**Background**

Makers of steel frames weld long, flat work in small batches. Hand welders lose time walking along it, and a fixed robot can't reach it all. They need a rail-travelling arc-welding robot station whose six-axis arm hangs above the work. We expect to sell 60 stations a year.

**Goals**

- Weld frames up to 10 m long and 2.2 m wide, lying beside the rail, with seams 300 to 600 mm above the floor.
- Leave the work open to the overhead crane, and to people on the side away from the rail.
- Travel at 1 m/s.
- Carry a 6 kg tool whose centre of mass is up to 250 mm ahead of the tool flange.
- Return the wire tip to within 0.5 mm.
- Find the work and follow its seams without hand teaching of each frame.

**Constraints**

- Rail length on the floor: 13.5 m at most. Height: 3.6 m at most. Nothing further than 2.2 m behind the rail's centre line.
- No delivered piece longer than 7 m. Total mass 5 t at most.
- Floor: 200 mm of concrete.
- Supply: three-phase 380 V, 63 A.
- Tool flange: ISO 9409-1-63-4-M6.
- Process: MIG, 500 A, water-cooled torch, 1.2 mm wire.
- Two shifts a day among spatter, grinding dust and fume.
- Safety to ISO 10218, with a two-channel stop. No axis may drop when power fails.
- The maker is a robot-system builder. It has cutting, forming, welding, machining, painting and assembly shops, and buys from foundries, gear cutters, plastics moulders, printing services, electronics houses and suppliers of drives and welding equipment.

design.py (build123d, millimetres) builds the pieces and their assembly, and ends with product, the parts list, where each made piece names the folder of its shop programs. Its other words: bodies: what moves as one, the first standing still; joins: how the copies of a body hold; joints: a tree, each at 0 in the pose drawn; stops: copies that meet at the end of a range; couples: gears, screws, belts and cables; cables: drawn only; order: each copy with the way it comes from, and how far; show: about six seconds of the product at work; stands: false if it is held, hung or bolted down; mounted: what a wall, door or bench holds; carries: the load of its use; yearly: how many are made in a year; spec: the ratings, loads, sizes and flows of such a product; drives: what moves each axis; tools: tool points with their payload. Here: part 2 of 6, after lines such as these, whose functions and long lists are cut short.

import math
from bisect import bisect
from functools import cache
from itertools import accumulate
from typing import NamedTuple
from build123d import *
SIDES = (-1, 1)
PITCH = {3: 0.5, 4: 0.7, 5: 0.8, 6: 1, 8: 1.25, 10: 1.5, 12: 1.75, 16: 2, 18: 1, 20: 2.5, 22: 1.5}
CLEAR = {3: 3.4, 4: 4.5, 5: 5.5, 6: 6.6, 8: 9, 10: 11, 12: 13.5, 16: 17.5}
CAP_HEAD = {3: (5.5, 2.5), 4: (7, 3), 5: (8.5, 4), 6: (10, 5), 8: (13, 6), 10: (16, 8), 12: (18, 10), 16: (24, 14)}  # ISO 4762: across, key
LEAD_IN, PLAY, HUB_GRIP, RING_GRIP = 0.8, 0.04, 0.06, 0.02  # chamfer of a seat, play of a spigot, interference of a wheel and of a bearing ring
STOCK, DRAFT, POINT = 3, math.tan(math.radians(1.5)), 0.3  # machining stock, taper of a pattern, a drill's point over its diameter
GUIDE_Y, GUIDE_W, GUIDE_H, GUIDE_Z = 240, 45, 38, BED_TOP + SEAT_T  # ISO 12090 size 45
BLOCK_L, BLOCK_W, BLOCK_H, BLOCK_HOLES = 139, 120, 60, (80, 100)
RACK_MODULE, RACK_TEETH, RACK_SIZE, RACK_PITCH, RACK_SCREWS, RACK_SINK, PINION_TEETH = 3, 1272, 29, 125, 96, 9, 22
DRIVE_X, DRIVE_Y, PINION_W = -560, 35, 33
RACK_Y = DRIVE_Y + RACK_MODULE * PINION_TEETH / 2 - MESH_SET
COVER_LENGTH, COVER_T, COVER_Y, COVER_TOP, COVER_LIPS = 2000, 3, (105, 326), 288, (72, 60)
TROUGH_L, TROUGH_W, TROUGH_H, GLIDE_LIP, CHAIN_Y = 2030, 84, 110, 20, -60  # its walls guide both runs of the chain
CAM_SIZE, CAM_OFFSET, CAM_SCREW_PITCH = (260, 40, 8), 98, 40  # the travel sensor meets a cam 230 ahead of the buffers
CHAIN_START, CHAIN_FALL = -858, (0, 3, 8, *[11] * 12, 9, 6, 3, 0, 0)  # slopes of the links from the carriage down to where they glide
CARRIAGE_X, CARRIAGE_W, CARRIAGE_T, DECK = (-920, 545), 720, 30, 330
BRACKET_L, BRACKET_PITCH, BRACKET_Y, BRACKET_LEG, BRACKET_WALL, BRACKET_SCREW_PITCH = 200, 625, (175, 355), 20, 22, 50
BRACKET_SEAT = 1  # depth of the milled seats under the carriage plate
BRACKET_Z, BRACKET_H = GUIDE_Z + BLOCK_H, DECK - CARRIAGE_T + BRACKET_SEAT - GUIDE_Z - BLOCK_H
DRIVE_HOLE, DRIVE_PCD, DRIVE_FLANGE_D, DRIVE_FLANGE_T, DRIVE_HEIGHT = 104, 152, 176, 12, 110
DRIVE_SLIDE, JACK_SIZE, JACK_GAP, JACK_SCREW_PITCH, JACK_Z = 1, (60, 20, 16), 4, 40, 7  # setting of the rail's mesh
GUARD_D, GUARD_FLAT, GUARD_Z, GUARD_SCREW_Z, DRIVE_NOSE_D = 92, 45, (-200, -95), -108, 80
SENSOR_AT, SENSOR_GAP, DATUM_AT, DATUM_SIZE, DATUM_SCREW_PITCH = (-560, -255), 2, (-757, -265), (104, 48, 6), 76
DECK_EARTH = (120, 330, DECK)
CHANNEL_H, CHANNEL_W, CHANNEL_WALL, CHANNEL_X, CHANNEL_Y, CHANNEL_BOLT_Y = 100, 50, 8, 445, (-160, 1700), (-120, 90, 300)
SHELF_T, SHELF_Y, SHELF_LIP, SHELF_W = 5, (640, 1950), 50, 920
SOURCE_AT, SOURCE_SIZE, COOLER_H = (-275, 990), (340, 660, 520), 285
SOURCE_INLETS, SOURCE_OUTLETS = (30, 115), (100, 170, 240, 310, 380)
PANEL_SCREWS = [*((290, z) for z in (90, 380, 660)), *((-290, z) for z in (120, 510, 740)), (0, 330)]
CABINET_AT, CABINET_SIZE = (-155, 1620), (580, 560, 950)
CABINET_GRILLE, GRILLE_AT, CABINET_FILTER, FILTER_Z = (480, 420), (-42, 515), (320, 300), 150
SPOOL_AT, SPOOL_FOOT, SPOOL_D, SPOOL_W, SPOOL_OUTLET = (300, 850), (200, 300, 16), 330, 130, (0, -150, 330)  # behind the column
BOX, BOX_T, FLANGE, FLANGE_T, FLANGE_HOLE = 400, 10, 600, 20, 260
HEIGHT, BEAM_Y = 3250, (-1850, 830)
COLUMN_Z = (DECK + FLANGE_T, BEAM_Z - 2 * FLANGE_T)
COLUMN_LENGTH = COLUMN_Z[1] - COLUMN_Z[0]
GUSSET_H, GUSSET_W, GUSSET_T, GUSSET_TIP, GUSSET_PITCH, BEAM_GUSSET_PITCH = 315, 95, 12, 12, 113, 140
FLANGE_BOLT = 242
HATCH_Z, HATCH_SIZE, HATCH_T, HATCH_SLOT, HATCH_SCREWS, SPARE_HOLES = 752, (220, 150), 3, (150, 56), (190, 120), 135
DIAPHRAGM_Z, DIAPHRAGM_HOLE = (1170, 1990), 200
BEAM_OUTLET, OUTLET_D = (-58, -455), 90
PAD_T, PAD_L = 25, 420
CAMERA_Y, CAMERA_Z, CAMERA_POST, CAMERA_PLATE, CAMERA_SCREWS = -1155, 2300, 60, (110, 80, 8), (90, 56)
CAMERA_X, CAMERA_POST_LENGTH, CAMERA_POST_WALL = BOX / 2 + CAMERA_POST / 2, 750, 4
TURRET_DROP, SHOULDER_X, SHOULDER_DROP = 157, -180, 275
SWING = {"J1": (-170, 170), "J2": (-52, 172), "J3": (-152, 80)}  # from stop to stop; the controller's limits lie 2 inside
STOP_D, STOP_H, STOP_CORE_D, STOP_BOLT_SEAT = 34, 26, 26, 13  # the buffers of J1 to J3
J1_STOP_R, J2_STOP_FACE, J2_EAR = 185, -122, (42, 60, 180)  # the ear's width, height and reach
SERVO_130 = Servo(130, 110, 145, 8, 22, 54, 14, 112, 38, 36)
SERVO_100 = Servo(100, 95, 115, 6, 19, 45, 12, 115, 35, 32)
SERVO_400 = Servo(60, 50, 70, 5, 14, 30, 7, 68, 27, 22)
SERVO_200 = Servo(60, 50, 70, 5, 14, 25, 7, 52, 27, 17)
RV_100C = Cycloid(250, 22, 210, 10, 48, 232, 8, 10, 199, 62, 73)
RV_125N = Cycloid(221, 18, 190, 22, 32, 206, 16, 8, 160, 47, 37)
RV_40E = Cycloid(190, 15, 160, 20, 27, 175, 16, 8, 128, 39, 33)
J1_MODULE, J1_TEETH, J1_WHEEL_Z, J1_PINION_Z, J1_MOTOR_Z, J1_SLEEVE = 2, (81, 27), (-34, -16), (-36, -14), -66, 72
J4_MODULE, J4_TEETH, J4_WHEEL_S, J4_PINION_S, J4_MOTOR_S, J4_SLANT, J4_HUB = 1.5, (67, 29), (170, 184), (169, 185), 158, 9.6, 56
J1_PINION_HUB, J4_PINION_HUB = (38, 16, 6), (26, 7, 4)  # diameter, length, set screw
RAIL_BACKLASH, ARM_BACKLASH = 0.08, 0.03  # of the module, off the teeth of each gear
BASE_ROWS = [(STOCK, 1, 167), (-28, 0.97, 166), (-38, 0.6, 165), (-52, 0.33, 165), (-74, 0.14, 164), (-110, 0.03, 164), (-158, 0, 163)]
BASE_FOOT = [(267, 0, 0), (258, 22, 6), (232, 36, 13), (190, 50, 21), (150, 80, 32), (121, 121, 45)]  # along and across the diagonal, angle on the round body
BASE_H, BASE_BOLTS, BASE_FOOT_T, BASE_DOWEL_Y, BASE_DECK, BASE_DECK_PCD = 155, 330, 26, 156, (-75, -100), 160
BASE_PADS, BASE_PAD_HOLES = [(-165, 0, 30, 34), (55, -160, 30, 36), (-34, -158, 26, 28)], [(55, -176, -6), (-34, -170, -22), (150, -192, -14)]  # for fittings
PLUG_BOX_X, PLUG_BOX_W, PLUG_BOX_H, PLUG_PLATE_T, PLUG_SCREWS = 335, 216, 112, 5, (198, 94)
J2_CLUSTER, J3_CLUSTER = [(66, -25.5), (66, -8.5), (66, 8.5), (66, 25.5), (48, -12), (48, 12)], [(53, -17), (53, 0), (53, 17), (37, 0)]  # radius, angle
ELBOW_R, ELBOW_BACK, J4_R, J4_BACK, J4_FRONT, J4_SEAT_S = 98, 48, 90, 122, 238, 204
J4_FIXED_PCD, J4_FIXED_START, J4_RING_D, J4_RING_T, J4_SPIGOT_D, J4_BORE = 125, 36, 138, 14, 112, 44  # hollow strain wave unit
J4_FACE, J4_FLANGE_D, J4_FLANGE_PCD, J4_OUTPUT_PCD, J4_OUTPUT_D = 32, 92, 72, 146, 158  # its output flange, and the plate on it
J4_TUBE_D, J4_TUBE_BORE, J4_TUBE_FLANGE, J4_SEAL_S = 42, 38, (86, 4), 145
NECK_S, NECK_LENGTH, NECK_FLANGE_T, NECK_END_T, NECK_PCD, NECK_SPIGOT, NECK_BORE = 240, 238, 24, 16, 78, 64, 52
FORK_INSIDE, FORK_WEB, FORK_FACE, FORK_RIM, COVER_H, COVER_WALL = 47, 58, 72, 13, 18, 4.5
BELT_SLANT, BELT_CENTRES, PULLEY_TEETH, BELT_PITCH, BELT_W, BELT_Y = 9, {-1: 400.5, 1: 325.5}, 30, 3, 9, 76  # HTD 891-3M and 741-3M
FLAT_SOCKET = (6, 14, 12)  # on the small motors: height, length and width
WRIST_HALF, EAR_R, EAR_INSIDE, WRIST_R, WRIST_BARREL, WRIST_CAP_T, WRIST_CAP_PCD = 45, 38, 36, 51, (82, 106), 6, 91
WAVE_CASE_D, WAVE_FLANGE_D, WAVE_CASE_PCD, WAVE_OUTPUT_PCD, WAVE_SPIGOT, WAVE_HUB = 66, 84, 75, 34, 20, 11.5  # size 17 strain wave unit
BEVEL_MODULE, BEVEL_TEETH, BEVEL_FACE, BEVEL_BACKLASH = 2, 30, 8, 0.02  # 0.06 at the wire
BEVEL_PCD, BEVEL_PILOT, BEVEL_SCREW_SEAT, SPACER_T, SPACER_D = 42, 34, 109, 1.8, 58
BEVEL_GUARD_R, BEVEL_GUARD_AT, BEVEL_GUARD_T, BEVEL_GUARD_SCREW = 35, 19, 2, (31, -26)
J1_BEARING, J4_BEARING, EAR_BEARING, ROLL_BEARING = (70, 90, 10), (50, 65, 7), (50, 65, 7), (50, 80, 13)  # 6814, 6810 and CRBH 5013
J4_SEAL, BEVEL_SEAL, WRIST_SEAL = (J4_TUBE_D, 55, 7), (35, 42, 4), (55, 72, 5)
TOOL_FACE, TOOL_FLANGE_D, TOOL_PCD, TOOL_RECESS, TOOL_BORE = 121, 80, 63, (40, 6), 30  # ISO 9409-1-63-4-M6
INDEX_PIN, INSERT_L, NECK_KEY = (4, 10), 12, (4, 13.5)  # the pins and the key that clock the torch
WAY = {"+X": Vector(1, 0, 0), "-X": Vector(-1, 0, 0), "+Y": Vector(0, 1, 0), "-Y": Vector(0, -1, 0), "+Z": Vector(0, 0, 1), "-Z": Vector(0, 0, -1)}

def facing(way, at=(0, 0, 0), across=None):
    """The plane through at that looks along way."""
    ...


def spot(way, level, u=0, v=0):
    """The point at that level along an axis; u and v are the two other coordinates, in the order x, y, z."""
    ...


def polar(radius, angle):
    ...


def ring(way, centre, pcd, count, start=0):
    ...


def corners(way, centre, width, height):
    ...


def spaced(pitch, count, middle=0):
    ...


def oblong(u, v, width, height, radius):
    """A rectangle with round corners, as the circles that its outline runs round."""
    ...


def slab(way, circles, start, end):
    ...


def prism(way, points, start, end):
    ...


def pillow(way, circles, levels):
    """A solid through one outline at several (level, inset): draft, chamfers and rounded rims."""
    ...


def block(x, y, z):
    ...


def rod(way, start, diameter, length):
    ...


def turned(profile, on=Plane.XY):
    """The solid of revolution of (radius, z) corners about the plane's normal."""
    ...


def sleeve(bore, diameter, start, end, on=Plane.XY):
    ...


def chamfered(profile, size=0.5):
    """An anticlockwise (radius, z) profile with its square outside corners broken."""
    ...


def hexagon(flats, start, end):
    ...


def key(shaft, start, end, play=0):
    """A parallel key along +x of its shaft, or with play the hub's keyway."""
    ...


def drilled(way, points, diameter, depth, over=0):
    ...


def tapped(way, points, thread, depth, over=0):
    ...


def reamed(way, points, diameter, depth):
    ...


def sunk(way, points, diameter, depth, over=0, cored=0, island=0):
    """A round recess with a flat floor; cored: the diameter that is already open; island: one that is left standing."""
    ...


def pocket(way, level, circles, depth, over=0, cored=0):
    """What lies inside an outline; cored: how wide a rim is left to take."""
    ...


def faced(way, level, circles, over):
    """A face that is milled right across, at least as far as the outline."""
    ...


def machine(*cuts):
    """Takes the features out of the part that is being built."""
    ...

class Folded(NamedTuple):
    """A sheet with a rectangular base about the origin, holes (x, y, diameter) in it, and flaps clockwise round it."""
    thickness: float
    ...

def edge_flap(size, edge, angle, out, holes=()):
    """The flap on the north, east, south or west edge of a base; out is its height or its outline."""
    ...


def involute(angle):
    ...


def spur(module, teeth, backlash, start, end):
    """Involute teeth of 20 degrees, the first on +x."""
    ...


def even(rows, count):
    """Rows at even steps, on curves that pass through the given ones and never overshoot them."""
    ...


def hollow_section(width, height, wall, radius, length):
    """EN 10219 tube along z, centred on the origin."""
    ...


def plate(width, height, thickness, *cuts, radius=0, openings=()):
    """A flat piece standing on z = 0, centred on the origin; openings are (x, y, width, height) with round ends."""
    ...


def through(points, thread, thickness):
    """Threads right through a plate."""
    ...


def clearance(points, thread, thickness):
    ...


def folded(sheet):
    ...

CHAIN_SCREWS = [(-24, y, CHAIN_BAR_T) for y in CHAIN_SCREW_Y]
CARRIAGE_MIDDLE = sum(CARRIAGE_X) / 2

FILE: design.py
BRACKET_X = spaced(BRACKET_PITCH, 3, CARRIAGE_MIDDLE)
BRACKET_SCREW_Y = BRACKET_Y[1] - BRACKET_WALL / 2
BRACKET_SCREWS = [Vector(x, side * BRACKET_SCREW_Y, DECK) for side in SIDES for middle in BRACKET_X for x in spaced(BRACKET_SCREW_PITCH, 4, middle)]
BLOCK_SCREWS = [p for side in SIDES for x in BRACKET_X for p in corners("Z", (x, side * GUIDE_Y, BRACKET_Z + BRACKET_LEG), *BLOCK_HOLES)]
FLANGE_BOLTS = [Vector(along, FLANGE_BOLT).rotate(Axis.Z, 90 * k) for k in range(4) for along in (-FLANGE_BOLT, *spaced(GUSSET_PITCH, 3))]
CHANNEL_BOLTS = [(side * (CHANNEL_X - CHANNEL_W / 2 - 3), y) for side in SIDES for y in CHANNEL_BOLT_Y]
DRIVE_SCREWS = ring("Z", (DRIVE_X, DRIVE_Y, 0), DRIVE_PCD, 4)
JACK_AT = (DRIVE_X, DRIVE_Y - DRIVE_FLANGE_D / 2 - JACK_GAP - JACK_SIZE[1] / 2)
JACK_SCREWS = [(x, JACK_AT[1]) for x in spaced(JACK_SCREW_PITCH, 2, JACK_AT[0])]
DATUM_SCREWS = [(x, DATUM_AT[1]) for x in spaced(DATUM_SCREW_PITCH, 2, DATUM_AT[0])]
CARRIAGE_TOOLING = [(x + a * 60, side * y, CARRIAGE_T) for x in BRACKET_X[::2] for a in SIDES for side in SIDES for y in (200, 300)]
CARRIAGE_CUTS = [clearance(BRACKET_SCREWS, 8, CARRIAGE_T), through(FLANGE_BOLTS, 16, CARRIAGE_T), through(CHANNEL_BOLTS, 12, CARRIAGE_T),
                 through(DRIVE_SCREWS, 12, CARRIAGE_T), tapped("+Z", [(x, y, CARRIAGE_T) for x, y in JACK_SCREWS], 8, 18),
                 tapped("+Z", [(x, y, CARRIAGE_T) for x, y in DATUM_SCREWS] + [(CHAIN_START + x, CHAIN_Y + y, CARRIAGE_T) for x, y, _ in CHAIN_SCREWS], 6, 15),
                 drilled("+Z", CARRIAGE_TOOLING, 9, CARRIAGE_T + 1), through([SENSOR_AT], 18, CARRIAGE_T), tapped("+Z", [(*DECK_EARTH[:2], CARRIAGE_T)], 5, 12)]
CARRIAGE_SINKS = [sunk("+Z", [(p.X, p.Y, CARRIAGE_T) for p in BRACKET_SCREWS], 14.5, 10),
                  *(pocket("-Z", 0, oblong(x, side * BRACKET_SCREW_Y, BRACKET_L + 24, 40, 4), BRACKET_SEAT) for x in BRACKET_X for side in SIDES)]
JACK_CUTS = [clearance([(x, 0) for x in spaced(JACK_SCREW_PITCH, 2)], 8, JACK_SIZE[2]), tapped("-Y", [(0, -JACK_SIZE[1] / 2, JACK_Z)], 8, JACK_SIZE[1] + 3)]


def carriage_blank():
    with BuildPart() as part:
        with BuildSketch():
            with Locations((CARRIAGE_MIDDLE, 0)):
                RectangleRounded(CARRIAGE_X[1] - CARRIAGE_X[0], CARRIAGE_W, 5)
            with Locations((DRIVE_X, DRIVE_Y)):
                Circle(DRIVE_HOLE / 2, mode=Mode.SUBTRACT)
        extrude(amount=CARRIAGE_T)
    return part.part


@cache
def make_carriage_plate():
    with BuildPart() as part:
        add(carriage_blank())
        machine(*CARRIAGE_CUTS, *CARRIAGE_SINKS)
    return part.part


@cache
def make_jack_block():
    """Its screw pushes the rail's reducer toward the rack, and backs it there."""
    return plate(*JACK_SIZE, *JACK_CUTS)


BRACKET_W, BRACKET_SKIM = BRACKET_Y[1] - BRACKET_Y[0], BRACKET_WALL - BRACKET_LEG
BRACKET_TOOLING = [(side * 80, BRACKET_Y[1] - GUIDE_Y, 0) for side in SIDES]
BRACKET_CUTS = [faced("-Z", 0, oblong(0, BRACKET_W / 2, BRACKET_L + 4, BRACKET_W + 4, 1), BRACKET_SKIM),
                drilled("-Z", corners("Z", (0, BRACKET_Y[1] - GUIDE_Y, 0), *BLOCK_HOLES), CLEAR[12], BRACKET_LEG + 1),
                drilled("-Z", BRACKET_TOOLING, 8.5, BRACKET_LEG + 1),
                faced("+Z", BRACKET_H, oblong(0, BRACKET_WALL / 2, BRACKET_L + 4, BRACKET_WALL + 4, 1), BRACKET_SKIM),
                tapped("+Z", [(x, BRACKET_WALL / 2, BRACKET_H) for x in spaced(BRACKET_SCREW_PITCH, 4)], 8, 18)]


@cache
def make_block_bracket():
    """An angle whose leg reaches under the rail cover to its guide block."""
    low, high = -BRACKET_SKIM, BRACKET_H + BRACKET_SKIM
    with BuildPart() as part:
        with BuildSketch(Plane.YZ):
            Polygon((0, low), (BRACKET_W, low), (BRACKET_W, BRACKET_LEG), (BRACKET_WALL, BRACKET_LEG), (BRACKET_WALL, high), (0, high), align=None)
        extrude(amount=BRACKET_L / 2, both=True)
        machine(*BRACKET_CUTS)
    return part.part


def servo_screws(servo, way, centre):
    return ring(way, centre, servo.pcd, 4, 45)


PINION_Z = GUIDE_Z - 2 - DECK
DRIVE_CUTS = [tapped("+Z", servo_screws(SERVO_130, "Z", (0, 0, DRIVE_HEIGHT)), 8, 20)]
GUARD_CUTS = [tapped(way, [WAY[way] * DRIVE_NOSE_D / 2 + Vector(0, 0, GUARD_SCREW_Z)], 5, 10) for way in ("+X", "-X")]
DRIVE_SHAFT_CUTS = [tapped("-Z", [(0, 0, PINION_Z + 1)], 10, 22)]


@cache
def make_planetary_case():
    """The output flange, with the long nose that carries the shaft's bearings down to the rack."""
    with BuildPart() as part:
        add(turned([(20.03, -135), (36, -135), (DRIVE_NOSE_D / 2, -125), (DRIVE_NOSE_D / 2, 0), (DRIVE_FLANGE_D / 2, 0), (DRIVE_FLANGE_D / 2, DRIVE_FLANGE_T),
                    (20.03, DRIVE_FLANGE_T)]))
        add([slab("Z", [(p.X, p.Y + side * DRIVE_SLIDE, CLEAR[12] / 2) for side in SIDES], 0, DRIVE_FLANGE_T) for p in ring("Z", (0, 0, 0), DRIVE_PCD, 4)],
            mode=Mode.SUBTRACT)
        machine(*GUARD_CUTS)
    return part.part


@cache
def make_planetary_ring():
    with BuildPart() as part:
        add(sleeve(92, 116, DRIVE_FLANGE_T, 60))
    return part.part


def set_screw_hole(shaft, diameter, z, thread):
    """It lies opposite the key."""
    return tapped("-X", [(-diameter / 2, 0, z)], thread, (diameter - shaft) / 2 + 2 * PITCH[thread])


DRIVE_INPUT = (40, 24, 6)  # diameter, place and thread of the set screw
DRIVE_INPUT_HOLE = set_screw_hole(SERVO_130.shaft, *DRIVE_INPUT)


@cache
def make_planetary_adapter():
    with BuildPart() as part:
        add(pillow("Z", oblong(0, 0, 130, 130, 20), [(60, 8), (72, 0), (DRIVE_HEIGHT, 0)]))
        machine(sunk("+Z", [(0, 0, DRIVE_HEIGHT)], SERVO_130.spigot, 7), sunk("+Z", [(0, 0, DRIVE_HEIGHT)], DRIVE_INPUT[0] + 0.06, 60),
                drilled("-X", [(-65, 0, DRIVE_HEIGHT - DRIVE_INPUT[1])], 9, 50), *DRIVE_CUTS)
    return part.part


@cache
def make_planetary_output():
    top = PINION_Z + PINION_W
    with BuildPart() as part:
        add(turned([(0, PINION_Z + 1), (15.5, PINION_Z + 1), (16 - PLAY / 4, PINION_Z + 2), (16 - PLAY / 4, top), (20, top), (20, 13), (45, 13), (45, 59),
                    (20.03, 59), (20.03, 46.9), (0, 46.9)]))
        add(key(32, PINION_Z + 4, top - 3))
        machine(*DRIVE_SHAFT_CUTS)
    return part.part


def input_gear(servo, diameter, start, end, *cuts):
    """A reducer's keyed input sleeve."""
    with BuildPart() as part:
        add(turned(chamfered([(servo.shaft / 2, start), (diameter / 2, start), (diameter / 2, end), (0, end), (0, servo.shaft_l),
                              (servo.shaft / 2, servo.shaft_l)])))
        add(key(servo.shaft, start, servo.shaft_l, 1), mode=Mode.SUBTRACT)
        machine(*cuts)
    return part.part


@cache
def make_planetary_input():
    return input_gear(SERVO_130, DRIVE_INPUT[0], 10, DRIVE_HEIGHT - 47, DRIVE_INPUT_HOLE)


def hub_screw_hole(bore, hub):
    return set_screw_hole(bore, hub[0], -hub[1] / 2, hub[2])


def keyed_gear(module, teeth, backlash, bore, width, hub=None):
    """Its teeth stand on z = 0, and its hub lies below."""
    start = -hub[1] if hub else 0
    with BuildPart() as part:
        add(spur(module, teeth, backlash, 0, width), clean=False)
        if hub:
            add(rod("-Z", (0, 0, 0), *hub[:2]), clean=False)
            machine(hub_screw_hole(bore, hub))
        add(turned([(0, start), (bore / 2 + 0.5, start), (bore / 2, start + 0.5), (bore / 2, width - 0.5), (bore / 2 + 0.5, width), (0, width)]),
            mode=Mode.SUBTRACT, clean=False)
        add(key(bore, start, width, 1), mode=Mode.SUBTRACT, clean=False)
    return part.part


RAIL_PINION = (RACK_MODULE, PINION_TEETH, RAIL_BACKLASH, 32, PINION_W)


@cache
def make_rail_pinion():
    return keyed_gear(*RAIL_PINION)


@cache
def make_pinion_washer():
    with BuildPart() as part:
        add(sleeve(11, 44, 0, 4))
    return part.part


@cache
def make_pinion_guard():
    """A cup on the reducer's nose, open only toward the rack."""
    low, high = GUARD_Z
    with BuildPart() as part:
        add(turned([(10, low), (GUARD_D / 2, low), (GUARD_D / 2, high), (DRIVE_NOSE_D / 2 + 0.3, high), (DRIVE_NOSE_D / 2 + 0.3, low + 3), (10, low + 3)]))
        add([block((side * GUARD_FLAT, side * GUARD_D), (-GUARD_D, GUARD_D), GUARD_Z) for side in SIDES], mode=Mode.SUBTRACT)
        add(block((-GUARD_D, GUARD_D), (RACK_Y - DRIVE_Y - 7, GUARD_D), (low, PINION_Z + PINION_W + 2)), mode=Mode.SUBTRACT)
        add(rod("+X", (-GUARD_D / 2, 0, GUARD_SCREW_Z), CLEAR[5], GUARD_D), mode=Mode.SUBTRACT)
    return part.part


SENSOR_FACE = COVER_TOP + CAM_SIZE[2] + SENSOR_GAP - DECK


@cache
def make_travel_sensor():
    """M18 inductive switch, screwed down through the carriage plate until it sees the cams but not the covers."""
    with BuildPart() as part:
        add(turned([(0, SENSOR_FACE), (9, SENSOR_FACE), (9, 42), (6, 46), (6, 62), (0, 62)]))
    return part.part


@cache
def make_sensor_nut():
    with BuildPart() as part:
        add(hexagon(24, 0, 4))
        Hole(9)
    return part.part


DATUM_CUTS = [reamed("+Z", [(0, 0, DATUM_SIZE[2])], 8, DATUM_SIZE[2] + 2)]


@cache
def make_datum_plate():
    """Its reamed hole takes the target with which the rail is calibrated."""
    return plate(*DATUM_SIZE, *DATUM_CUTS, radius=3, openings=[(x, 0, CLEAR[6], CLEAR[6]) for x in spaced(DATUM_SCREW_PITCH, 2)])


def channel_cuts(side):
    """Bolt holes, and over them the holes for the driver."""
    return [drilled(way, [(CHANNEL_W / 2 + 3, side * y, z) for y in CHANNEL_BOLT_Y], d, CHANNEL_WALL + 1)
            for way, z, d in (("-Z", 0, CLEAR[12]), ("+Z", CHANNEL_H, 20))]


@cache
def make_left_shelf_arm():
    with BuildPart() as part:
        add(block((0, CHANNEL_W), CHANNEL_Y, (0, CHANNEL_H)))
        add(block((CHANNEL_WALL, CHANNEL_W), CHANNEL_Y, (CHANNEL_WALL, CHANNEL_H - CHANNEL_WALL)), mode=Mode.SUBTRACT)
        machine(*channel_cuts(1))
    return part.part


@cache
def make_right_shelf_arm():
    return mirror(make_left_shelf_arm(), Plane.XZ)


def floor_screws(size, at=(0, 0), z=0):
    return corners("Z", (*at, z), size[0] - 130, size[1] - 130)


SHELF_SCREWS = floor_screws(SOURCE_SIZE, SOURCE_AT) + floor_screws(CABINET_SIZE, CABINET_AT) + floor_screws(SPOOL_FOOT, SPOOL_AT)
SHELF_BASE, SHELF_MIDDLE = (SHELF_W - 4 * SHELF_T, SHELF_Y[1] - SHELF_Y[0]), sum(SHELF_Y) / 2
SHELF = Folded(SHELF_T, SHELF_T, SHELF_BASE, [(p.X, SHELF_MIDDLE - p.Y, CLEAR[8]) for p in SHELF_SCREWS],
               [edge_flap(SHELF_BASE, edge, 90, SHELF_LIP - 2 * SHELF_T) for edge in "EW"])
COOLER_CUTS, CABINET_CUTS, SPOOL_CUTS = ([tapped("-Z", floor_screws(size), 8, 14)] for size in (SOURCE_SIZE, CABINET_SIZE, SPOOL_FOOT))
SOURCE_H = COOLER_H + SOURCE_SIZE[2]


@cache
def make_shelf():
    return folded(SHELF)


@cache
def make_power_source():
    """The welding source on its water cooler; the front looks along -y."""
    x, y = SOURCE_SIZE[0] / 2 - 2, SOURCE_SIZE[1] / 2
    with BuildPart() as part:
        add(slab("Y", oblong(0, SOURCE_H / 2, 2 * x, SOURCE_H, 6), -y, y))
        add([block((-x + 22, x - 22), (-y, -y + 8), (z, z + 9)) for z in spaced(20, 11, COOLER_H + 190)], mode=Mode.SUBTRACT)
        add([block((-x + 30, x - 30), (-y, -y + 6), (SOURCE_H - 170, SOURCE_H - 35)), block((-x, x), (-y, -y + 5), (COOLER_H - 3, COOLER_H + 3)),
             block((-x + 30, -20), (-y, -y + 5), (110, 225))], mode=Mode.SUBTRACT)
        add([sleeve(16, 46, 0, 16, facing("-Y", (side * 100, -y, COOLER_H + 42)))
             for side in SIDES] + [rod("-Y", (side * 60, -y + 6, SOURCE_H - 120), 36, 20) for side in SIDES])
        add([slab("Y", oblong(side * 110, SOURCE_H + 12, 24, 40, 8), -190, 190) - block((-x, x), (-150, 150), (SOURCE_H, SOURCE_H + 18)) for side in SIDES])
        machine(*COOLER_CUTS)
    return part.part


def source_panel(way, columns):
    """A side of the source's case, standing on x = 0, with columns of louvres at these distances from its front."""
    y = SOURCE_SIZE[1] / 2 - 25
    with BuildPart() as part:
        add(block((-1, 1), (-y, y), (8, SOURCE_H - 8)))
        rows = spaced(22, 16, COOLER_H + 210) + spaced(22, 8, COOLER_H / 2)
        add([block((-1, 1), (front - y, front - y + 56), (z, z + 8)) for front in columns for z in rows], mode=Mode.SUBTRACT, clean=False)
        add([turned([(0, 0), (5, 0), (5, 2), (3, 3.5), (0, 3.5)], facing(way, (0, *at))) for at in PANEL_SCREWS], clean=False)
    return part.part


@cache
def make_source_panel():
    return source_panel("-X", SOURCE_INLETS)


@cache
def make_outlet_panel():
    """Source and cooler draw air at the front and the left, and blow it out to the right, away from the cabinet."""
    return source_panel("+X", SOURCE_OUTLETS)


@cache
def make_coolant_tank():
    with BuildPart() as part:
        add(slab("Z", oblong(0, -22, 76, 44, 14), 0, 96))
        add(rod("+Z", (0, -22, 96), 36, 22))
    return part.part


@cache
def make_wire_spool():
    """A 15 kg spool on its braked hub, in a closed case."""
    middle = SPOOL_D / 2 + 35
    with BuildPart() as part:
        add(slab("Z", oblong(0, 0, *SPOOL_FOOT[:2], 12), 0, SPOOL_FOOT[2]))
        add(prism("X", [(-110, SPOOL_FOOT[2]), (110, SPOOL_FOOT[2]), (70, middle), (-70, middle)], -55, 55))
        add(pillow("X", oblong(0, middle, SPOOL_D, SPOOL_D, SPOOL_D / 2 - 1),
                   [(-SPOOL_W / 2, 8), (8 - SPOOL_W / 2, 0), (SPOOL_W / 2 - 8, 0), (SPOOL_W / 2, 8)]))
        add(rod("+Y", SPOOL_OUTLET, 22, 90))
        machine(*SPOOL_CUTS)
    return part.part


@cache
def make_cabinet():
    x, y, high = CABINET_SIZE[0] / 2, CABINET_SIZE[1] / 2, CABINET_SIZE[2]
    with BuildPart() as part:
        add(slab("Z", oblong(0, 0, 2 * x, 2 * y, 5), 0, high))
        add([block((-x, -x + 3), (y - 60, y - 54), (0, high)), block((-x, -x + 8), (y - 250, y - 150), (110, 200))], mode=Mode.SUBTRACT)
        add([Solid.make_torus(18, 6, facing("+Y", (side * (x - 50), -side * (y - 60), high + 20))) for side in SIDES])
        machine(*CABINET_CUTS)
    return part.part


def louvred_panel(wide, high):
    """It stands on the cabinet's face y = 0."""
    with BuildPart() as part:
        add(block(spaced(wide, 2), (-6, 0), (0, high)))
        add([block(spaced(wide - 30, 2), (-6, -3), (z - 5, z + 5)) for z in spaced(22, high // 22 - 2, high / 2)], mode=Mode.SUBTRACT)
    return part.part


@cache
def make_cabinet_grille():
    """The air outlet, which blows over and past the welding source."""
    return louvred_panel(*CABINET_GRILLE)


@cache
def make_cabinet_filter():
    """The air inlet and its mat, on the cabinet's free back."""
    return louvred_panel(*CABINET_FILTER)


# ---------------------------------------------------------------- column and beam

INNER = BOX - 2 * BOX_T
BEAM_LENGTH, BEAM_MIDDLE = BEAM_Y[1] - BEAM_Y[0], sum(BEAM_Y) / 2
HATCH_V = HATCH_Z - sum(COLUMN_Z) / 2
COLUMN_FACE_CUTS = [through(corners("Z", (0, HATCH_V, 0), *HATCH_SCREWS) + [(x, HATCH_V + SPARE_HOLES) for x in spaced(HATCH_SCREWS[0], 2)], 6, BOX_T)]
COLUMN_FLANGE_CUTS, BEAM_FLANGE_CUTS = [clearance(FLANGE_BOLTS, 16, FLANGE_T)], [through(FLANGE_BOLTS, 16, FLANGE_T)]
PAD_CUTS = [through(corners("Z", (0, 0, 0), BASE_BOLTS, BASE_BOLTS), 16, PAD_T),
            reamed("+Z", [(0, side * BASE_DOWEL_Y, PAD_T) for side in SIDES], 8, PAD_T + 2)]
CAMERA_CUTS = [tapped("+Z", corners("Z", (0, 0, 0), *CAMERA_SCREWS), 6, 12)]


@cache
def make_column_face():
    return plate(BOX, COLUMN_LENGTH, BOX_T, *COLUMN_FACE_CUTS, openings=[(0, HATCH_V, HATCH_SLOT[0] + 14, HATCH_SLOT[1] + 30)])


@cache
def make_column_side():
    return plate(INNER, COLUMN_LENGTH, BOX_T)


@cache
def make_diaphragm():
    return plate(INNER, INNER, BOX_T, radius=20, openings=[(0, 0, DIAPHRAGM_HOLE, DIAPHRAGM_HOLE)])


def flange_plate(thickness, *cuts):
    return plate(FLANGE, FLANGE, thickness, *cuts, radius=12, openings=[(0, 0, FLANGE_HOLE, FLANGE_HOLE)])


@cache
def make_column_flange():
    return flange_plate(FLANGE_T, *COLUMN_FLANGE_CUTS)


@cache
def make_beam_flange():
    return flange_plate(FLANGE_T, *BEAM_FLANGE_CUTS)


@cache
def make_gusset():
    """Its heel is clipped to clear the flange's weld."""
    with BuildPart() as part:
        with BuildSketch():
            Polygon((GUSSET_TIP, 0), (GUSSET_W, 0), (GUSSET_W, GUSSET_TIP), (GUSSET_TIP, GUSSET_H), (0, GUSSET_H), (0, GUSSET_TIP), align=None)
        extrude(amount=GUSSET_T)
    return part.part


@cache
def make_hatch():
    return plate(*HATCH_SIZE, HATCH_T, radius=8,
                 openings=[(0, 0, *HATCH_SLOT), *((p.X, p.Y, CLEAR[6], CLEAR[6]) for p in corners("Z", (0, 0, 0), *HATCH_SCREWS))])


@cache
def make_edge_trim(long, wide, sheet):
    """Rubber lining of a slot or a round hole in a sheet that stands on z = 0."""
    with BuildPart() as part:
        for lip, start, end in ((8, -2, 0), (0, 0, sheet), (8, sheet, sheet + 2)):
            with BuildSketch(Plane.XY.offset(start)):
                for grow, mode in ((lip, Mode.ADD), (-6, Mode.SUBTRACT)):
                    Circle((wide + grow) / 2, mode=mode) if long == wide else SlotOverall(long + grow, wide + grow, mode=mode)
            extrude(amount=end - start)
    return part.part


@cache
def make_beam_side():
    return plate(BEAM_LENGTH, BOX, BOX_T)


@cache
def make_beam_top():
    return plate(INNER, BEAM_LENGTH, BOX_T)


@cache
def make_beam_floor():
    return plate(INNER, BEAM_LENGTH, BOX_T,
                 openings=[(0, -BEAM_MIDDLE, DIAPHRAGM_HOLE, DIAPHRAGM_HOLE), (BEAM_OUTLET[0], BEAM_OUTLET[1] - BEAM_MIDDLE, OUTLET_D, OUTLET_D)])


@cache
def make_beam_cap():
    return plate(INNER, INNER, BOX_T, openings=[(0, 12 - INNER / 2 + BOX_T, 10, 10)])


def pad_plate(thickness, *cuts):
    return plate(BOX, PAD_L, thickness, *cuts, radius=12)


@cache
def make_arm_pad():
    return pad_plate(PAD_T, *PAD_CUTS)


@cache
def make_camera_post():
    return hollow_section(CAMERA_POST, CAMERA_POST, CAMERA_POST_WALL, 2 * CAMERA_POST_WALL, CAMERA_POST_LENGTH)


@cache
def make_post_cap():
    bore = CAMERA_POST - 2 * CAMERA_POST_WALL
    with BuildPart() as part:
        add([slab("Z", oblong(0, 0, CAMERA_POST, CAMERA_POST, 2 * CAMERA_POST_WALL), 0, 4), slab("Z", oblong(0, 0, bore, bore, CAMERA_POST_WALL), -14, 0)])
        add(slab("Z", oblong(0, 0, bore - 5, bore - 5, 2), -14, 0), mode=Mode.SUBTRACT)
    return part.part


@cache
def make_camera_plate():
    return plate(*CAMERA_PLATE, radius=6, openings=[(0, 0, 12, 12), *((p.X, p.Y, CLEAR[6], CLEAR[6]) for p in corners("Z", (0, 0, 0), *CAMERA_SCREWS))])


@cache
def make_camera():
    """Wide stereo camera with a projector; its top lies on z = 0, and its two ends look inward."""
    half = [(0, 0), (160, 0), (202, -34), (168, -146), (85, -112), (0, -112)]
    with BuildPart() as part:
        add(prism("Y", half + [(-x, z) for x, z in half[-2:0:-1]], -42, 42))
        chamfer(edges().filter_by(Axis.Y, reverse=True), 5)
        add([block((-62, 62), (side * 42, side * 40), (-66, -22)) for side in SIDES], mode=Mode.SUBTRACT)
        machine(sunk("-Z", [(0, 0, -112)], 44, 5), *CAMERA_CUTS)
    return part.part


# ---------------------------------------------------------------- motors and reducers


def octagon(servo):
    return [polar(servo.frame / 2 / math.cos(math.radians(22.5)), 22.5 + 45 * k) for k in range(8)]


def motor_socket(servo, start, z, diameter, end):
    """A keyed socket on the motor's +x side: round on the large frames; flat, and entered along y, on the small ones."""
    high, long, wide = FLAT_SOCKET
    if servo.frame > 60:
        return rod("+X", (start, 0, z), diameter, end - start)
    return block((start, servo.frame / 2 + high), (-long / 2, long / 2), (z - wide / 2, z + wide / 2))


@cache
def make_stator(servo):
    """Flange, housing and winding; the flange's face is z = 0, and the shaft points up."""
    back, core = -servo.flange_t - servo.stator_l, servo.frame * 0.5
    with BuildPart() as part:
        add(slab("Z", oblong(0, 0, servo.frame, servo.frame, servo.frame * 0.09), -servo.flange_t, 0))
        add(prism("Z", octagon(servo), back, -servo.flange_t))
        add(turned([(0, 0), (servo.spigot / 2 - PLAY / 2, 0), (servo.spigot / 2 - PLAY / 2, 2.5), (servo.spigot / 2 - 0.5, 3), (0, 3)]))
        add(motor_socket(servo, servo.frame / 2, back + 22, 28, servo.frame / 2 + 22))
        add([rod("+Z", (0, 0, back), servo.shaft + 3.04, 3 - back), rod("+Z", (0, 0, back + 8), core + 1.2, servo.stator_l - 10)], mode=Mode.SUBTRACT)
        machine(drilled("+Z", servo_screws(servo, "Z", (0, 0, 0)), CLEAR[servo.screw], servo.flange_t))
    return part.part


def centre_hole(servo):
    """DIN 332 DR."""
    return tapped("+Z", [(0, 0, servo.shaft_l)], servo.screw, 2 * servo.screw + 3)


@cache
def make_rotor(servo):
    back, core, r = -servo.flange_t - servo.stator_l, servo.frame * 0.25, servo.shaft / 2
    tail = back - servo.brake_l
    with BuildPart() as part:
        add(turned([(0, tail - 10), (4, tail - 10), (4, tail + 1), (r + 1.5, tail + 1), (r + 1.5, back + 8.5), (core, back + 8.5),
                    (core, -servo.flange_t - 2.5), (r + 1.5, -servo.flange_t - 2.5),
                    (r + 1.5, 4), (r - PLAY / 4, 4), (r - PLAY / 4, servo.shaft_l - 1), (r - 1, servo.shaft_l), (0, servo.shaft_l)]))
        add(key(servo.shaft, servo.shaft_l * 0.4, servo.shaft_l - 2))
        machine(centre_hole(servo))
    return part.part


@cache
def make_brake(servo):
    back = -servo.flange_t - servo.stator_l
    with BuildPart() as part:
        add(prism("Z", octagon(servo), back - servo.brake_l, back))
        chamfer(faces().sort_by(Axis.Z)[-1].edges(), 0.8)
        Hole(servo.shaft / 2 + 1.6)
        add(motor_socket(servo, servo.frame / 2, back - servo.brake_l / 2, 16, servo.frame / 2 + 22))
    return part.part


def encoder_r(servo):
    return min(servo.frame * 0.45, 44)


@cache
def make_encoder(servo):
    tail, r = -servo.flange_t - servo.stator_l - servo.brake_l, encoder_r(servo)
    with BuildPart() as part:
        add(turned([(0, tail - servo.encoder_l), (r - 6, tail - servo.encoder_l), (r - 2, tail - servo.encoder_l + 4), (r, tail), (4.1, tail), (4.1, tail - 11),
                    (0, tail - 11)]))
        add(motor_socket(servo, r - 6, tail - servo.encoder_l / 2, 20, r + 16))
    return part.part


def case_screws(rv, way, centre):
    return ring(way, centre, rv.pcd, rv.screws, 180 / rv.screws)


def clusters(pattern, way, centre, start):
    """Three groups of screws, one on each post of a reducer's carrier."""
    return [Vector(centre) + spot(way, 0, *polar(r, start + 120 * k + a)) for k in range(3) for r, a in pattern]


CARRIER_CUTS = {RV_100C: tapped("+Z", ring("Z", (0, 0, RV_100C.face), BASE_DECK_PCD, 9), 12, 20),
                RV_125N: tapped("+Z", clusters(J2_CLUSTER, "Z", (0, 0, RV_125N.face), 90), 10, 21),
                RV_40E: tapped("+Z", clusters(J3_CLUSTER, "Z", (0, 0, RV_40E.face), 90), 8, 20)}


@cache
def make_rv_case(rv):
    r, bore = rv.case_d / 2 - PLAY / 2, rv.carrier_d / 2 + 0.02
    with BuildPart() as part:
        add(turned(chamfered([(bore, -rv.behind + 0.5), (r, -rv.behind + 0.5), (r, 0), (rv.flange_d / 2, 0), (rv.flange_d / 2, rv.flange_t), (r, rv.flange_t),
                              (r, rv.ahead), (bore, rv.ahead)])))
        add([sleeve(rv.carrier_d, rv.carrier_d + 6, 0, rv.flange_t), sleeve(rv.case_d - 4, rv.case_d + 1, -6.7, -3.3)],
            mode=Mode.SUBTRACT)  # main bearing and O-ring groove
        machine(clearance(case_screws(rv, "Z", (0, 0, 0)), rv.screw, rv.flange_t)._replace(depth=rv.flange_t))
    return part.part

@cache
def make_rv_carrier(rv):
    r, low = rv.carrier_d / 2 - PLAY / 2, -rv.behind + 4
    with BuildPart() as part:
        add(turned(chamfered([(rv.bore / 2, low), (r, low), (r, 0.05), (r + 2.9, 0.05), (r + 2.9, rv.flange_t - 0.05), (r, rv.flange_t - 0.05), (r, rv.face),
                              (rv.bore / 2, rv.face)])))
        machine(CARRIER_CUTS[rv])
    return part.part


@cache
def make_j1_sleeve():
    """The hollow sun gear of the J1 reducer, which carries the wheel."""
    r, journal, low = J1_SLEEVE / 2, J1_BEARING[0] / 2 + RING_GRIP / 2, GEAR_FLOOR - J1_BEARING[2]
    with BuildPart() as part:
        add(turned(chamfered([(31, low), (journal, low), (journal, GEAR_FLOOR), (r + HUB_GRIP / 2, GEAR_FLOOR), (r + HUB_GRIP / 2, J1_WHEEL_Z[1]),
                              (r + 4, J1_WHEEL_Z[1]), (r + 4, -7), (r + 0.48, -7), (r + 0.48, 56), (31, 56)])))
        add(key(J1_SLEEVE, J1_WHEEL_Z[0] + 1, J1_WHEEL_Z[1]) - rod("+Z", (0, 0, -50), 66, 50))
    return part.part


INPUT_SCREW_SEAT = 16  # from the shaft's end


def screwed_input(servo, rv, start, end):
    """A screw draws it onto the end of the motor's shaft."""
    deep = end - servo.shaft_l - INPUT_SCREW_SEAT
    return input_gear(servo, rv.bore - 1, start, end, sunk("+Z", [(0, 0, end)], CAP_HEAD[servo.screw][0] + 2, deep),
                      drilled("+Z", [(0, 0, end)], CLEAR[servo.screw], end - start))


@cache
def make_j2_input():
    return screwed_input(SERVO_130, RV_125N, 20, 78)


@cache
def make_j3_input():
    return screwed_input(SERVO_100, RV_40E, 18, 68)


breadth = lambda ends: ends[1] - ends[0]
J1_WHEEL = (J1_MODULE, J1_TEETH[0], ARM_BACKLASH, J1_SLEEVE, breadth(J1_WHEEL_Z))
J1_PINION = (J1_MODULE, J1_TEETH[1], ARM_BACKLASH, SERVO_130.shaft, breadth(J1_PINION_Z), J1_PINION_HUB)
J4_WHEEL = (J4_MODULE, J4_TEETH[0], ARM_BACKLASH, J4_HUB, breadth(J4_WHEEL_S))
J4_PINION = (J4_MODULE, J4_TEETH[1], ARM_BACKLASH, SERVO_400.shaft, breadth(J4_PINION_S), J4_PINION_HUB)


@cache
def make_j1_wheel():
    return keyed_gear(*J1_WHEEL)


@cache
def make_j1_pinion():
    return keyed_gear(*J1_PINION)


@cache
def make_j4_wheel():
    return keyed_gear(*J4_WHEEL)


@cache
def make_j4_pinion():
    return keyed_gear(*J4_PINION)


J4_THICK = NECK_S + 4 - J4_SEAT_S
J4_FLANGE_SCREWS = ring("Z", (0, 0, 0), J4_FLANGE_PCD, 8)
J4_FLANGE_CUTS = [tapped("+Z", ring("Z", (0, 0, J4_FACE), J4_FLANGE_PCD, 8), 6, 9.5)]
J4_RACE = [(J4_FLANGE_D / 2, 20), (J4_FLANGE_D / 2 + 3, 23), (J4_FLANGE_D / 2, 26)]


@cache
def make_j4_spline():
    """The circular spline, with the outer race of the crossed roller bearing; z = 0 sits on the elbow's bulkhead."""
    spigot, body_r, front = J4_SPIGOT_D / 2 - PLAY / 2, J4_FIXED_PCD / 2 - 6.5, J4_FACE - 4
    with BuildPart() as part:
        add(turned([(42, -3.5), (spigot - 0.5, -3.5), (spigot, -3), (spigot, 0), (J4_RING_D / 2, 0), (J4_RING_D / 2, J4_RING_T), (body_r, J4_RING_T),
                    (body_r, front), (J4_FLANGE_D / 2, front), *J4_RACE[::-1], (J4_FLANGE_D / 2, 17.95), (42, 17.95)]))
        machine(clearance(ring("Z", (0, 0, 0), J4_FIXED_PCD, 6, -J4_FIXED_START), 6, J4_RING_T))
    return part.part


@cache
def make_j4_flexspline():
    """The flexspline's cup, with the inner race and the tapped output flange."""
    r, bore = J4_FLANGE_D / 2 - PLAY / 2, J4_HUB / 2 - 2.97
    with BuildPart() as part:
        add(turned([(40.5, 2), (41.8, 2), (41.8, 18), (r, 18), *((u - PLAY / 2, z) for u, z in J4_RACE), (r, J4_FACE - 0.5), (r - 0.5, J4_FACE), (bore, J4_FACE),
                    (bore, 18), (40.5, 18)]))
        machine(*J4_FLANGE_CUTS)
    return part.part


J4_PLATE_RIM, J4_TUBE_END = J4_THICK - 18, J4_BACK - 2 - J4_SEAT_S
J4_PLATE = chamfered([(J4_BORE / 2, J4_FACE), (J4_FLANGE_D / 2, J4_FACE), (J4_FLANGE_D / 2, J4_FACE - 2), (J4_OUTPUT_PCD / 2 - 7, J4_FACE - 2),
                      (J4_OUTPUT_PCD / 2 - 7, J4_PLATE_RIM), (J4_OUTPUT_D / 2 - PLAY / 2, J4_PLATE_RIM), (J4_OUTPUT_D / 2 - PLAY / 2, J4_THICK),
                      (J4_BORE / 2, J4_THICK)])
J4_PLATE_CUTS = [tapped("+Z", ring("Z", (0, 0, J4_THICK), J4_OUTPUT_PCD, 8, 22.5), 6, J4_THICK - J4_PLATE_RIM + 2),
                 clearance(J4_FLANGE_SCREWS, 6, J4_THICK)._replace(depth=10)]
J4_TUBE_TOP = J4_THICK + J4_TUBE_FLANGE[1]
J4_TUBE = chamfered([(J4_TUBE_BORE / 2, J4_TUBE_END), (J4_TUBE_D / 2, J4_TUBE_END), (J4_TUBE_D / 2, J4_FACE), (J4_BORE / 2 - PLAY / 2, J4_FACE + 1.5),
                     (J4_BORE / 2 - PLAY / 2, J4_THICK), (J4_TUBE_FLANGE[0] / 2, J4_THICK), (J4_TUBE_FLANGE[0] / 2, J4_TUBE_TOP),
                     (J4_TUBE_BORE / 2, J4_TUBE_TOP)], 0.8)
J4_TUBE_CUTS = [clearance(J4_FLANGE_SCREWS, 6, J4_TUBE_TOP)._replace(depth=J4_TUBE_FLANGE[1] + 1)]


@cache
def make_j4_plate():
    """It carries the forearm on the reducer's output flange, and shuts the grease room at the front."""
    return lathed(J4_PLATE, *J4_PLATE_CUTS)


@cache
def make_j4_tube():
    """It turns with the forearm and keeps the cables off the fast wave generator; the seal on its tail shuts the grease room at the back."""
    return lathed(J4_TUBE, *J4_TUBE_CUTS)


@cache
def make_j4_generator():
    r, low, high = J4_HUB / 2, J4_WHEEL_S[0] - J4_SEAT_S, J4_WHEEL_S[1] - J4_SEAT_S
    journal, shoulder = J4_BEARING[0] / 2 + RING_GRIP / 2, J4_GEAR_FLOOR - J4_SEAT_S
    with BuildPart() as part:
        add(turned(chamfered([(J4_BORE / 2, -56), (journal, -56), (journal, shoulder), (r + HUB_GRIP / 2, shoulder), (r + HUB_GRIP / 2, high), (r + 4, high),
                              (r + 4, 3), (40.47, 3), (40.47, 17), (r - 3, 17), (r - 3, J4_FACE - 2), (J4_BORE / 2, J4_FACE - 2)])))
        add(key(J4_HUB, low + 1, high) - rod("+Z", (0, 0, -50), 50, 50))
    return part.part


WAVE_SEAT = FORK_WEB - WRIST_HALF
wave_screws = lambda way, centre: ring(way, centre, WAVE_OUTPUT_PCD, 8, 22.5)
WAVE_CUTS = [tapped("-Z", wave_screws("Z", (0, 0, 0)), 4, 8.5)]


@cache
def make_wave_case():
    """Circular spline and output bearing of a wrist reducer, closed all round; z = 0 is the output's face."""
    r = WAVE_CASE_D / 2 - PLAY / 2
    with BuildPart() as part:
        add(turned([(26.03, 2), (r - 0.5, 2), (r, 2.5), (r, WAVE_SEAT), (WAVE_FLANGE_D / 2, WAVE_SEAT), (WAVE_FLANGE_D / 2, WAVE_SEAT + 6), (30, WAVE_SEAT + 6),
                    (30, 22), (9.03, 22), (9.03, 19.1), (23.1, 19.1), (23.1, WAVE_HUB + 0.05), (26.03, WAVE_HUB + 0.05), (26.03, 7), (28.03, 5), (26.03, 3)]))
        machine(drilled("+Z", ring("Z", (0, 0, WAVE_SEAT + 6), WAVE_CASE_PCD, 6), CLEAR[4], 6))
    return part.part


@cache
def make_wave_cup():
    """The flexspline, on an output flange with blind tapped holes."""
    r = WAVE_SPIGOT / 2 - PLAY / 2
    with BuildPart() as part:
        add(turned([(0, -2.5), (r - 0.5, -2.5), (r, -2), (r, 0), (26, 0), (26, 3), (28, 5), (26, 7), (26, WAVE_HUB), (23, WAVE_HUB), (23, 19), (22, 19),
                    (22, WAVE_HUB), (6.02, WAVE_HUB), (6.02, 2), (0, 2)]))
        machine(*WAVE_CUTS)
    return part.part


PULLEY_HALF, PULLEY_R = BELT_W / 2 + 1.5, PULLEY_TEETH * BELT_PITCH / math.tau - 0.38
PULLEY_AT = BELT_Y - WRIST_HALF


@cache
def make_wave_generator():
    r, low, high = SERVO_200.shaft / 2, PULLEY_AT - PULLEY_HALF, PULLEY_AT + PULLEY_HALF
    with BuildPart() as part:
        add(turned([(0, 2.1), (6, 2.1), (6, 14), (21.97, 14), (21.97, 19), (9, 19), (9, low), (r - PLAY / 4, low), (r - PLAY / 4, high - 0.5), (r - 0.5, high),
                    (0, high)]))
        add(key(SERVO_200.shaft, low, high - 1))
    return part.part


PULLEY_SCREW = set_screw_hole(SERVO_200.shaft, 2 * PULLEY_R, 0, 4)


@cache
def make_pulley():
    with BuildPart() as part:
        Cylinder(PULLEY_R, 2 * PULLEY_HALF - 2)
        with PolarLocations(PULLEY_R - 0.3, PULLEY_TEETH):
            Cylinder(0.95, 2 * PULLEY_HALF - 2, mode=Mode.SUBTRACT)
        add([rod(way, WAY[way] * (PULLEY_HALF - 1), 2 * PULLEY_R + 5, 1) for way in ("+Z", "-Z")])
        Hole(SERVO_200.shaft / 2)
        add(key(SERVO_200.shaft, -PULLEY_HALF, PULLEY_HALF, 1), mode=Mode.SUBTRACT)
        machine(PULLEY_SCREW)
    return part.part


@cache
def make_belt(side):
    with BuildPart() as part:
        with BuildSketch():
            with Locations((BELT_CENTRES[side] / 2, 0)):
                SlotCenterToCenter(BELT_CENTRES[side], 2 * PULLEY_R + 2.6)
                SlotCenterToCenter(BELT_CENTRES[side], 2 * PULLEY_R + 0.02, mode=Mode.SUBTRACT)
        extrude(amount=BELT_W / 2, both=True)
    return part.part


BEVEL_R = BEVEL_MODULE * BEVEL_TEETH / 2
BEVEL_TOE = 1 - BEVEL_FACE / (BEVEL_R * math.sqrt(2))


def mitre_gear(hub):
    """Adds a mitre gear whose cone's tip is the origin; hub is the rest of its profile, from the heel round to the toe."""
    m, slant = BEVEL_MODULE, math.sqrt(0.5)
    heel = lambda up, side=0: Vector(BEVEL_R + up * slant, side, BEVEL_R - up * slant)
    cone, pressure = BEVEL_R / slant, math.radians(20)  # the flanks are involutes on the back cone
    half_angle = lambda r: ((math.pi * m - BEVEL_BACKLASH) / 4 / cone + involute(pressure) - involute(math.acos(min(cone * math.cos(pressure) / r, 1))))
    flank = [(up * m, (cone + up * m) * half_angle(cone + up * m)) for up in (-1.5, -1, -0.6, -0.3, 0, 0.3, 0.65, 1)]
    outline = [heel(up, half) for up, half in flank] + [heel(up, -half) for up, half in flank[::-1]]
    tooth = Solid.make_loft([Wire.make_polygon([p * size for p in outline]) for size in (0.995, BEVEL_TOE + 0.005)], ruled=True)
    root, back = heel(-1.25 * m), heel(-2 * m)
    add(turned([(back.X * BEVEL_TOE, back.Z * BEVEL_TOE), (root.X * BEVEL_TOE, root.Z * BEVEL_TOE), (root.X, root.Z), (back.X, back.Z), *hub]))
    add([tooth.rotate(Axis.Z, 360 * k / BEVEL_TEETH) for k in range(BEVEL_TEETH)], clean=False)


BEVEL_WEB, SIDE_BEVEL_SEAT = 27, 32
ROLL_AT = WRIST_BARREL[1] - ROLL_BEARING[2]
BEVEL_END, BEVEL_SCREWS, BEVEL_PIN = ROLL_AT - SPACER_T, ring("Z", (0, 0, 0), BEVEL_PCD, 6, 30), Vector(BEVEL_PCD / 2, 0, 0)
HOLLOW_BEVEL_CUTS = [tapped("+Z", ring("Z", (0, 0, BEVEL_END), BEVEL_PCD, 6, 30), 4, 9), reamed("+Z", [BEVEL_PIN + Vector(0, 0, BEVEL_END)], INDEX_PIN[0], 5)]
SPACER_CUTS = [clearance([*BEVEL_SCREWS, BEVEL_PIN], 4, SPACER_T)]


@cache
def make_side_bevel():
    """It is screwed to its reducer on the bench, with the ear's bearing between them, and passes through that bearing's seat."""
    r, shoulder, screws_at = EAR_BEARING[0] / 2 + RING_GRIP / 2, WRIST_HALF - EAR_BEARING[2], wave_screws("Z", (0, 0, BEVEL_WEB))
    with BuildPart() as part:
        mitre_gear([(27, 33), (27, shoulder), (r, shoulder), (r, WRIST_HALF - 0.5), (r - 0.5, WRIST_HALF), (WAVE_SPIGOT / 2, WRIST_HALF),
                    (WAVE_SPIGOT / 2, 42), (0, 42), (0, BEVEL_WEB)])
        machine(sunk("-Z", screws_at, 7.5, SIDE_BEVEL_SEAT - BEVEL_WEB, 1), drilled("-Z", screws_at, CLEAR[4], WRIST_HALF))
    return part.part


@cache
def make_hollow_bevel():
    """Six screws draw it against the tool flange, which clamps the bearing's inner ring; its collar runs in the guard's seal."""
    bore, pilot, collar = TOOL_BORE / 2, BEVEL_PILOT / 2, BEVEL_SEAL[0] / 2
    with BuildPart() as part:
        mitre_gear([(26, 33), (26, 37), (21, 42), (21, BEVEL_END - 18), (SPACER_D / 2, BEVEL_END - 13), (SPACER_D / 2, BEVEL_END), (pilot + 0.5, BEVEL_END),
                    (pilot, BEVEL_END - 0.5), (pilot, BEVEL_END - 6), (bore, BEVEL_END - 6), (bore, BEVEL_GUARD_AT + 1), (bore + 1, BEVEL_GUARD_AT),
                    (collar - 0.6, BEVEL_GUARD_AT), (collar, BEVEL_GUARD_AT + 1), (collar, BEVEL_WEB)])
        machine(*HOLLOW_BEVEL_CUTS)
    return part.part


def spacer_ring(thickness, *cuts):
    return lathed([(BEVEL_PILOT / 2 + 0.2, 0), (SPACER_D / 2, 0), (SPACER_D / 2, thickness), (BEVEL_PILOT / 2 + 0.2, thickness)], *cuts)


@cache
def make_bevel_spacer():
    """It is ground to the thickness that gives the mitre pair its backlash."""
    return spacer_ring(SPACER_T, *SPACER_CUTS)


@cache
def make_race(bearing, outer, grip=RING_GRIP):
    bore, outside, width = bearing
    middle, rim = (bore + outside) / 4 + (0.02 if outer else -0.02), outside / 2 + grip / 2
    groove = [(middle, width * 0.25), (middle + width * 0.2, width / 2), (middle, width * 0.75)]
    with BuildPart() as part:
        add(turned([(middle, 0), (rim, 0), (rim, width), (middle, width),
                    *groove[::-1]] if outer else [(bore / 2, 0), (middle, 0), *groove, (middle, width), (bore / 2, width)]))
    return part.part


@cache
def make_lip_seal(bore, outside, width):
    lip, rim, wall = bore / 2, outside / 2, min(1, (outside - bore) / 14)
    with BuildPart() as part:
        add(turned([(lip + 2 * wall, 0), (rim, 0), (rim, width), (rim - 1.5 * wall, width), (rim - 1.5 * wall, 1.5), (lip + 3 * wall, 1.5),
                    (lip + 2 * wall, width - 1), (lip, width - 2)]))
    return part.part


@cache
def make_o_ring(bore, cord):
    with BuildPart() as part:
        Torus((bore + cord) / 2, cord / 2)
    return part.part


# ---------------------------------------------------------------- base


def casting(skin, room, cuts):
    with BuildPart() as part:
        add(skin, clean=False)
        add(room, mode=Mode.SUBTRACT, clean=False)
        machine(*cuts)
    return part.part


def base_outline(z, feet, radius):
    eighth = [Vector(polar(radius, angle)) * (1 - feet) + Vector(along, across) * feet for along, across, angle in BASE_FOOT]
    eighth = [p - p.normalized() * (STOCK - z) * DRAFT for p in eighth]
    quarter = [Vector(p.X, -p.Y) for p in eighth[-2:0:-1]] + eighth
    return Wire([Edge.make_spline([p.rotate(Axis.Z, 45 + 90 * k) + Vector(0, 0, z) for k in range(4) for p in quarter], periodic=True,
                                  parameters=list(range(41)))])


BASE_TOP, BASE_SEAT = BASE_DECK[0], RV_100C.face - TURRET_DROP
PLUG_BOX_Z = -PLUG_BOX_H / 2
J1_LUG_W, J1_LUG_Z = 2 * polar(J1_STOP_R, SWING["J1"][1])[1] - STOP_D, STOP_H - TURRET_DROP


@cache
def base_skin():
    """The pattern's body, which parts at the mounting face."""
    rows = even([(-z, 40 * feet, radius, 0, 0) for z, feet, radius in BASE_ROWS[1:]], 7)
    with BuildPart() as part:
        add(Solid.make_loft([base_outline(*row) for row in BASE_ROWS[:2]], ruled=True))
        add(Solid.make_loft([base_outline(-depth, feet / 40, radius) for depth, feet, radius, *_ in rows]), clean=False)
        box = oblong((100 + PLUG_BOX_X + 5) / 2, 0, PLUG_BOX_X + 5 - 100, PLUG_BOX_W + 4, 10)
        add(pillow("Z", box, [(STOCK, 0), (6 - PLUG_BOX_H, 2.5), (-PLUG_BOX_H, 6)]), clean=False)
        add([pillow("Z", oblong(*pad, 9), [(STOCK, 0), (-34, 1), (-42, 7)]) for pad in BASE_PADS], clean=False)
        add(pillow("Z", oblong(J1_STOP_R - 9, 0, 64, J1_LUG_W, 6), [(z, (J1_LUG_Z - z) * DRAFT) for z in (12 - PLUG_BOX_H, STOCK - BASE_H)]), clean=False)  # J1 stop
        add(turned([(0, BASE_DECK[1] - STOCK), (132, BASE_DECK[1] - STOCK), (138, BASE_DECK[1] - 9), (141, -170), (0, -170)]), mode=Mode.SUBTRACT, clean=False)
    return part.part
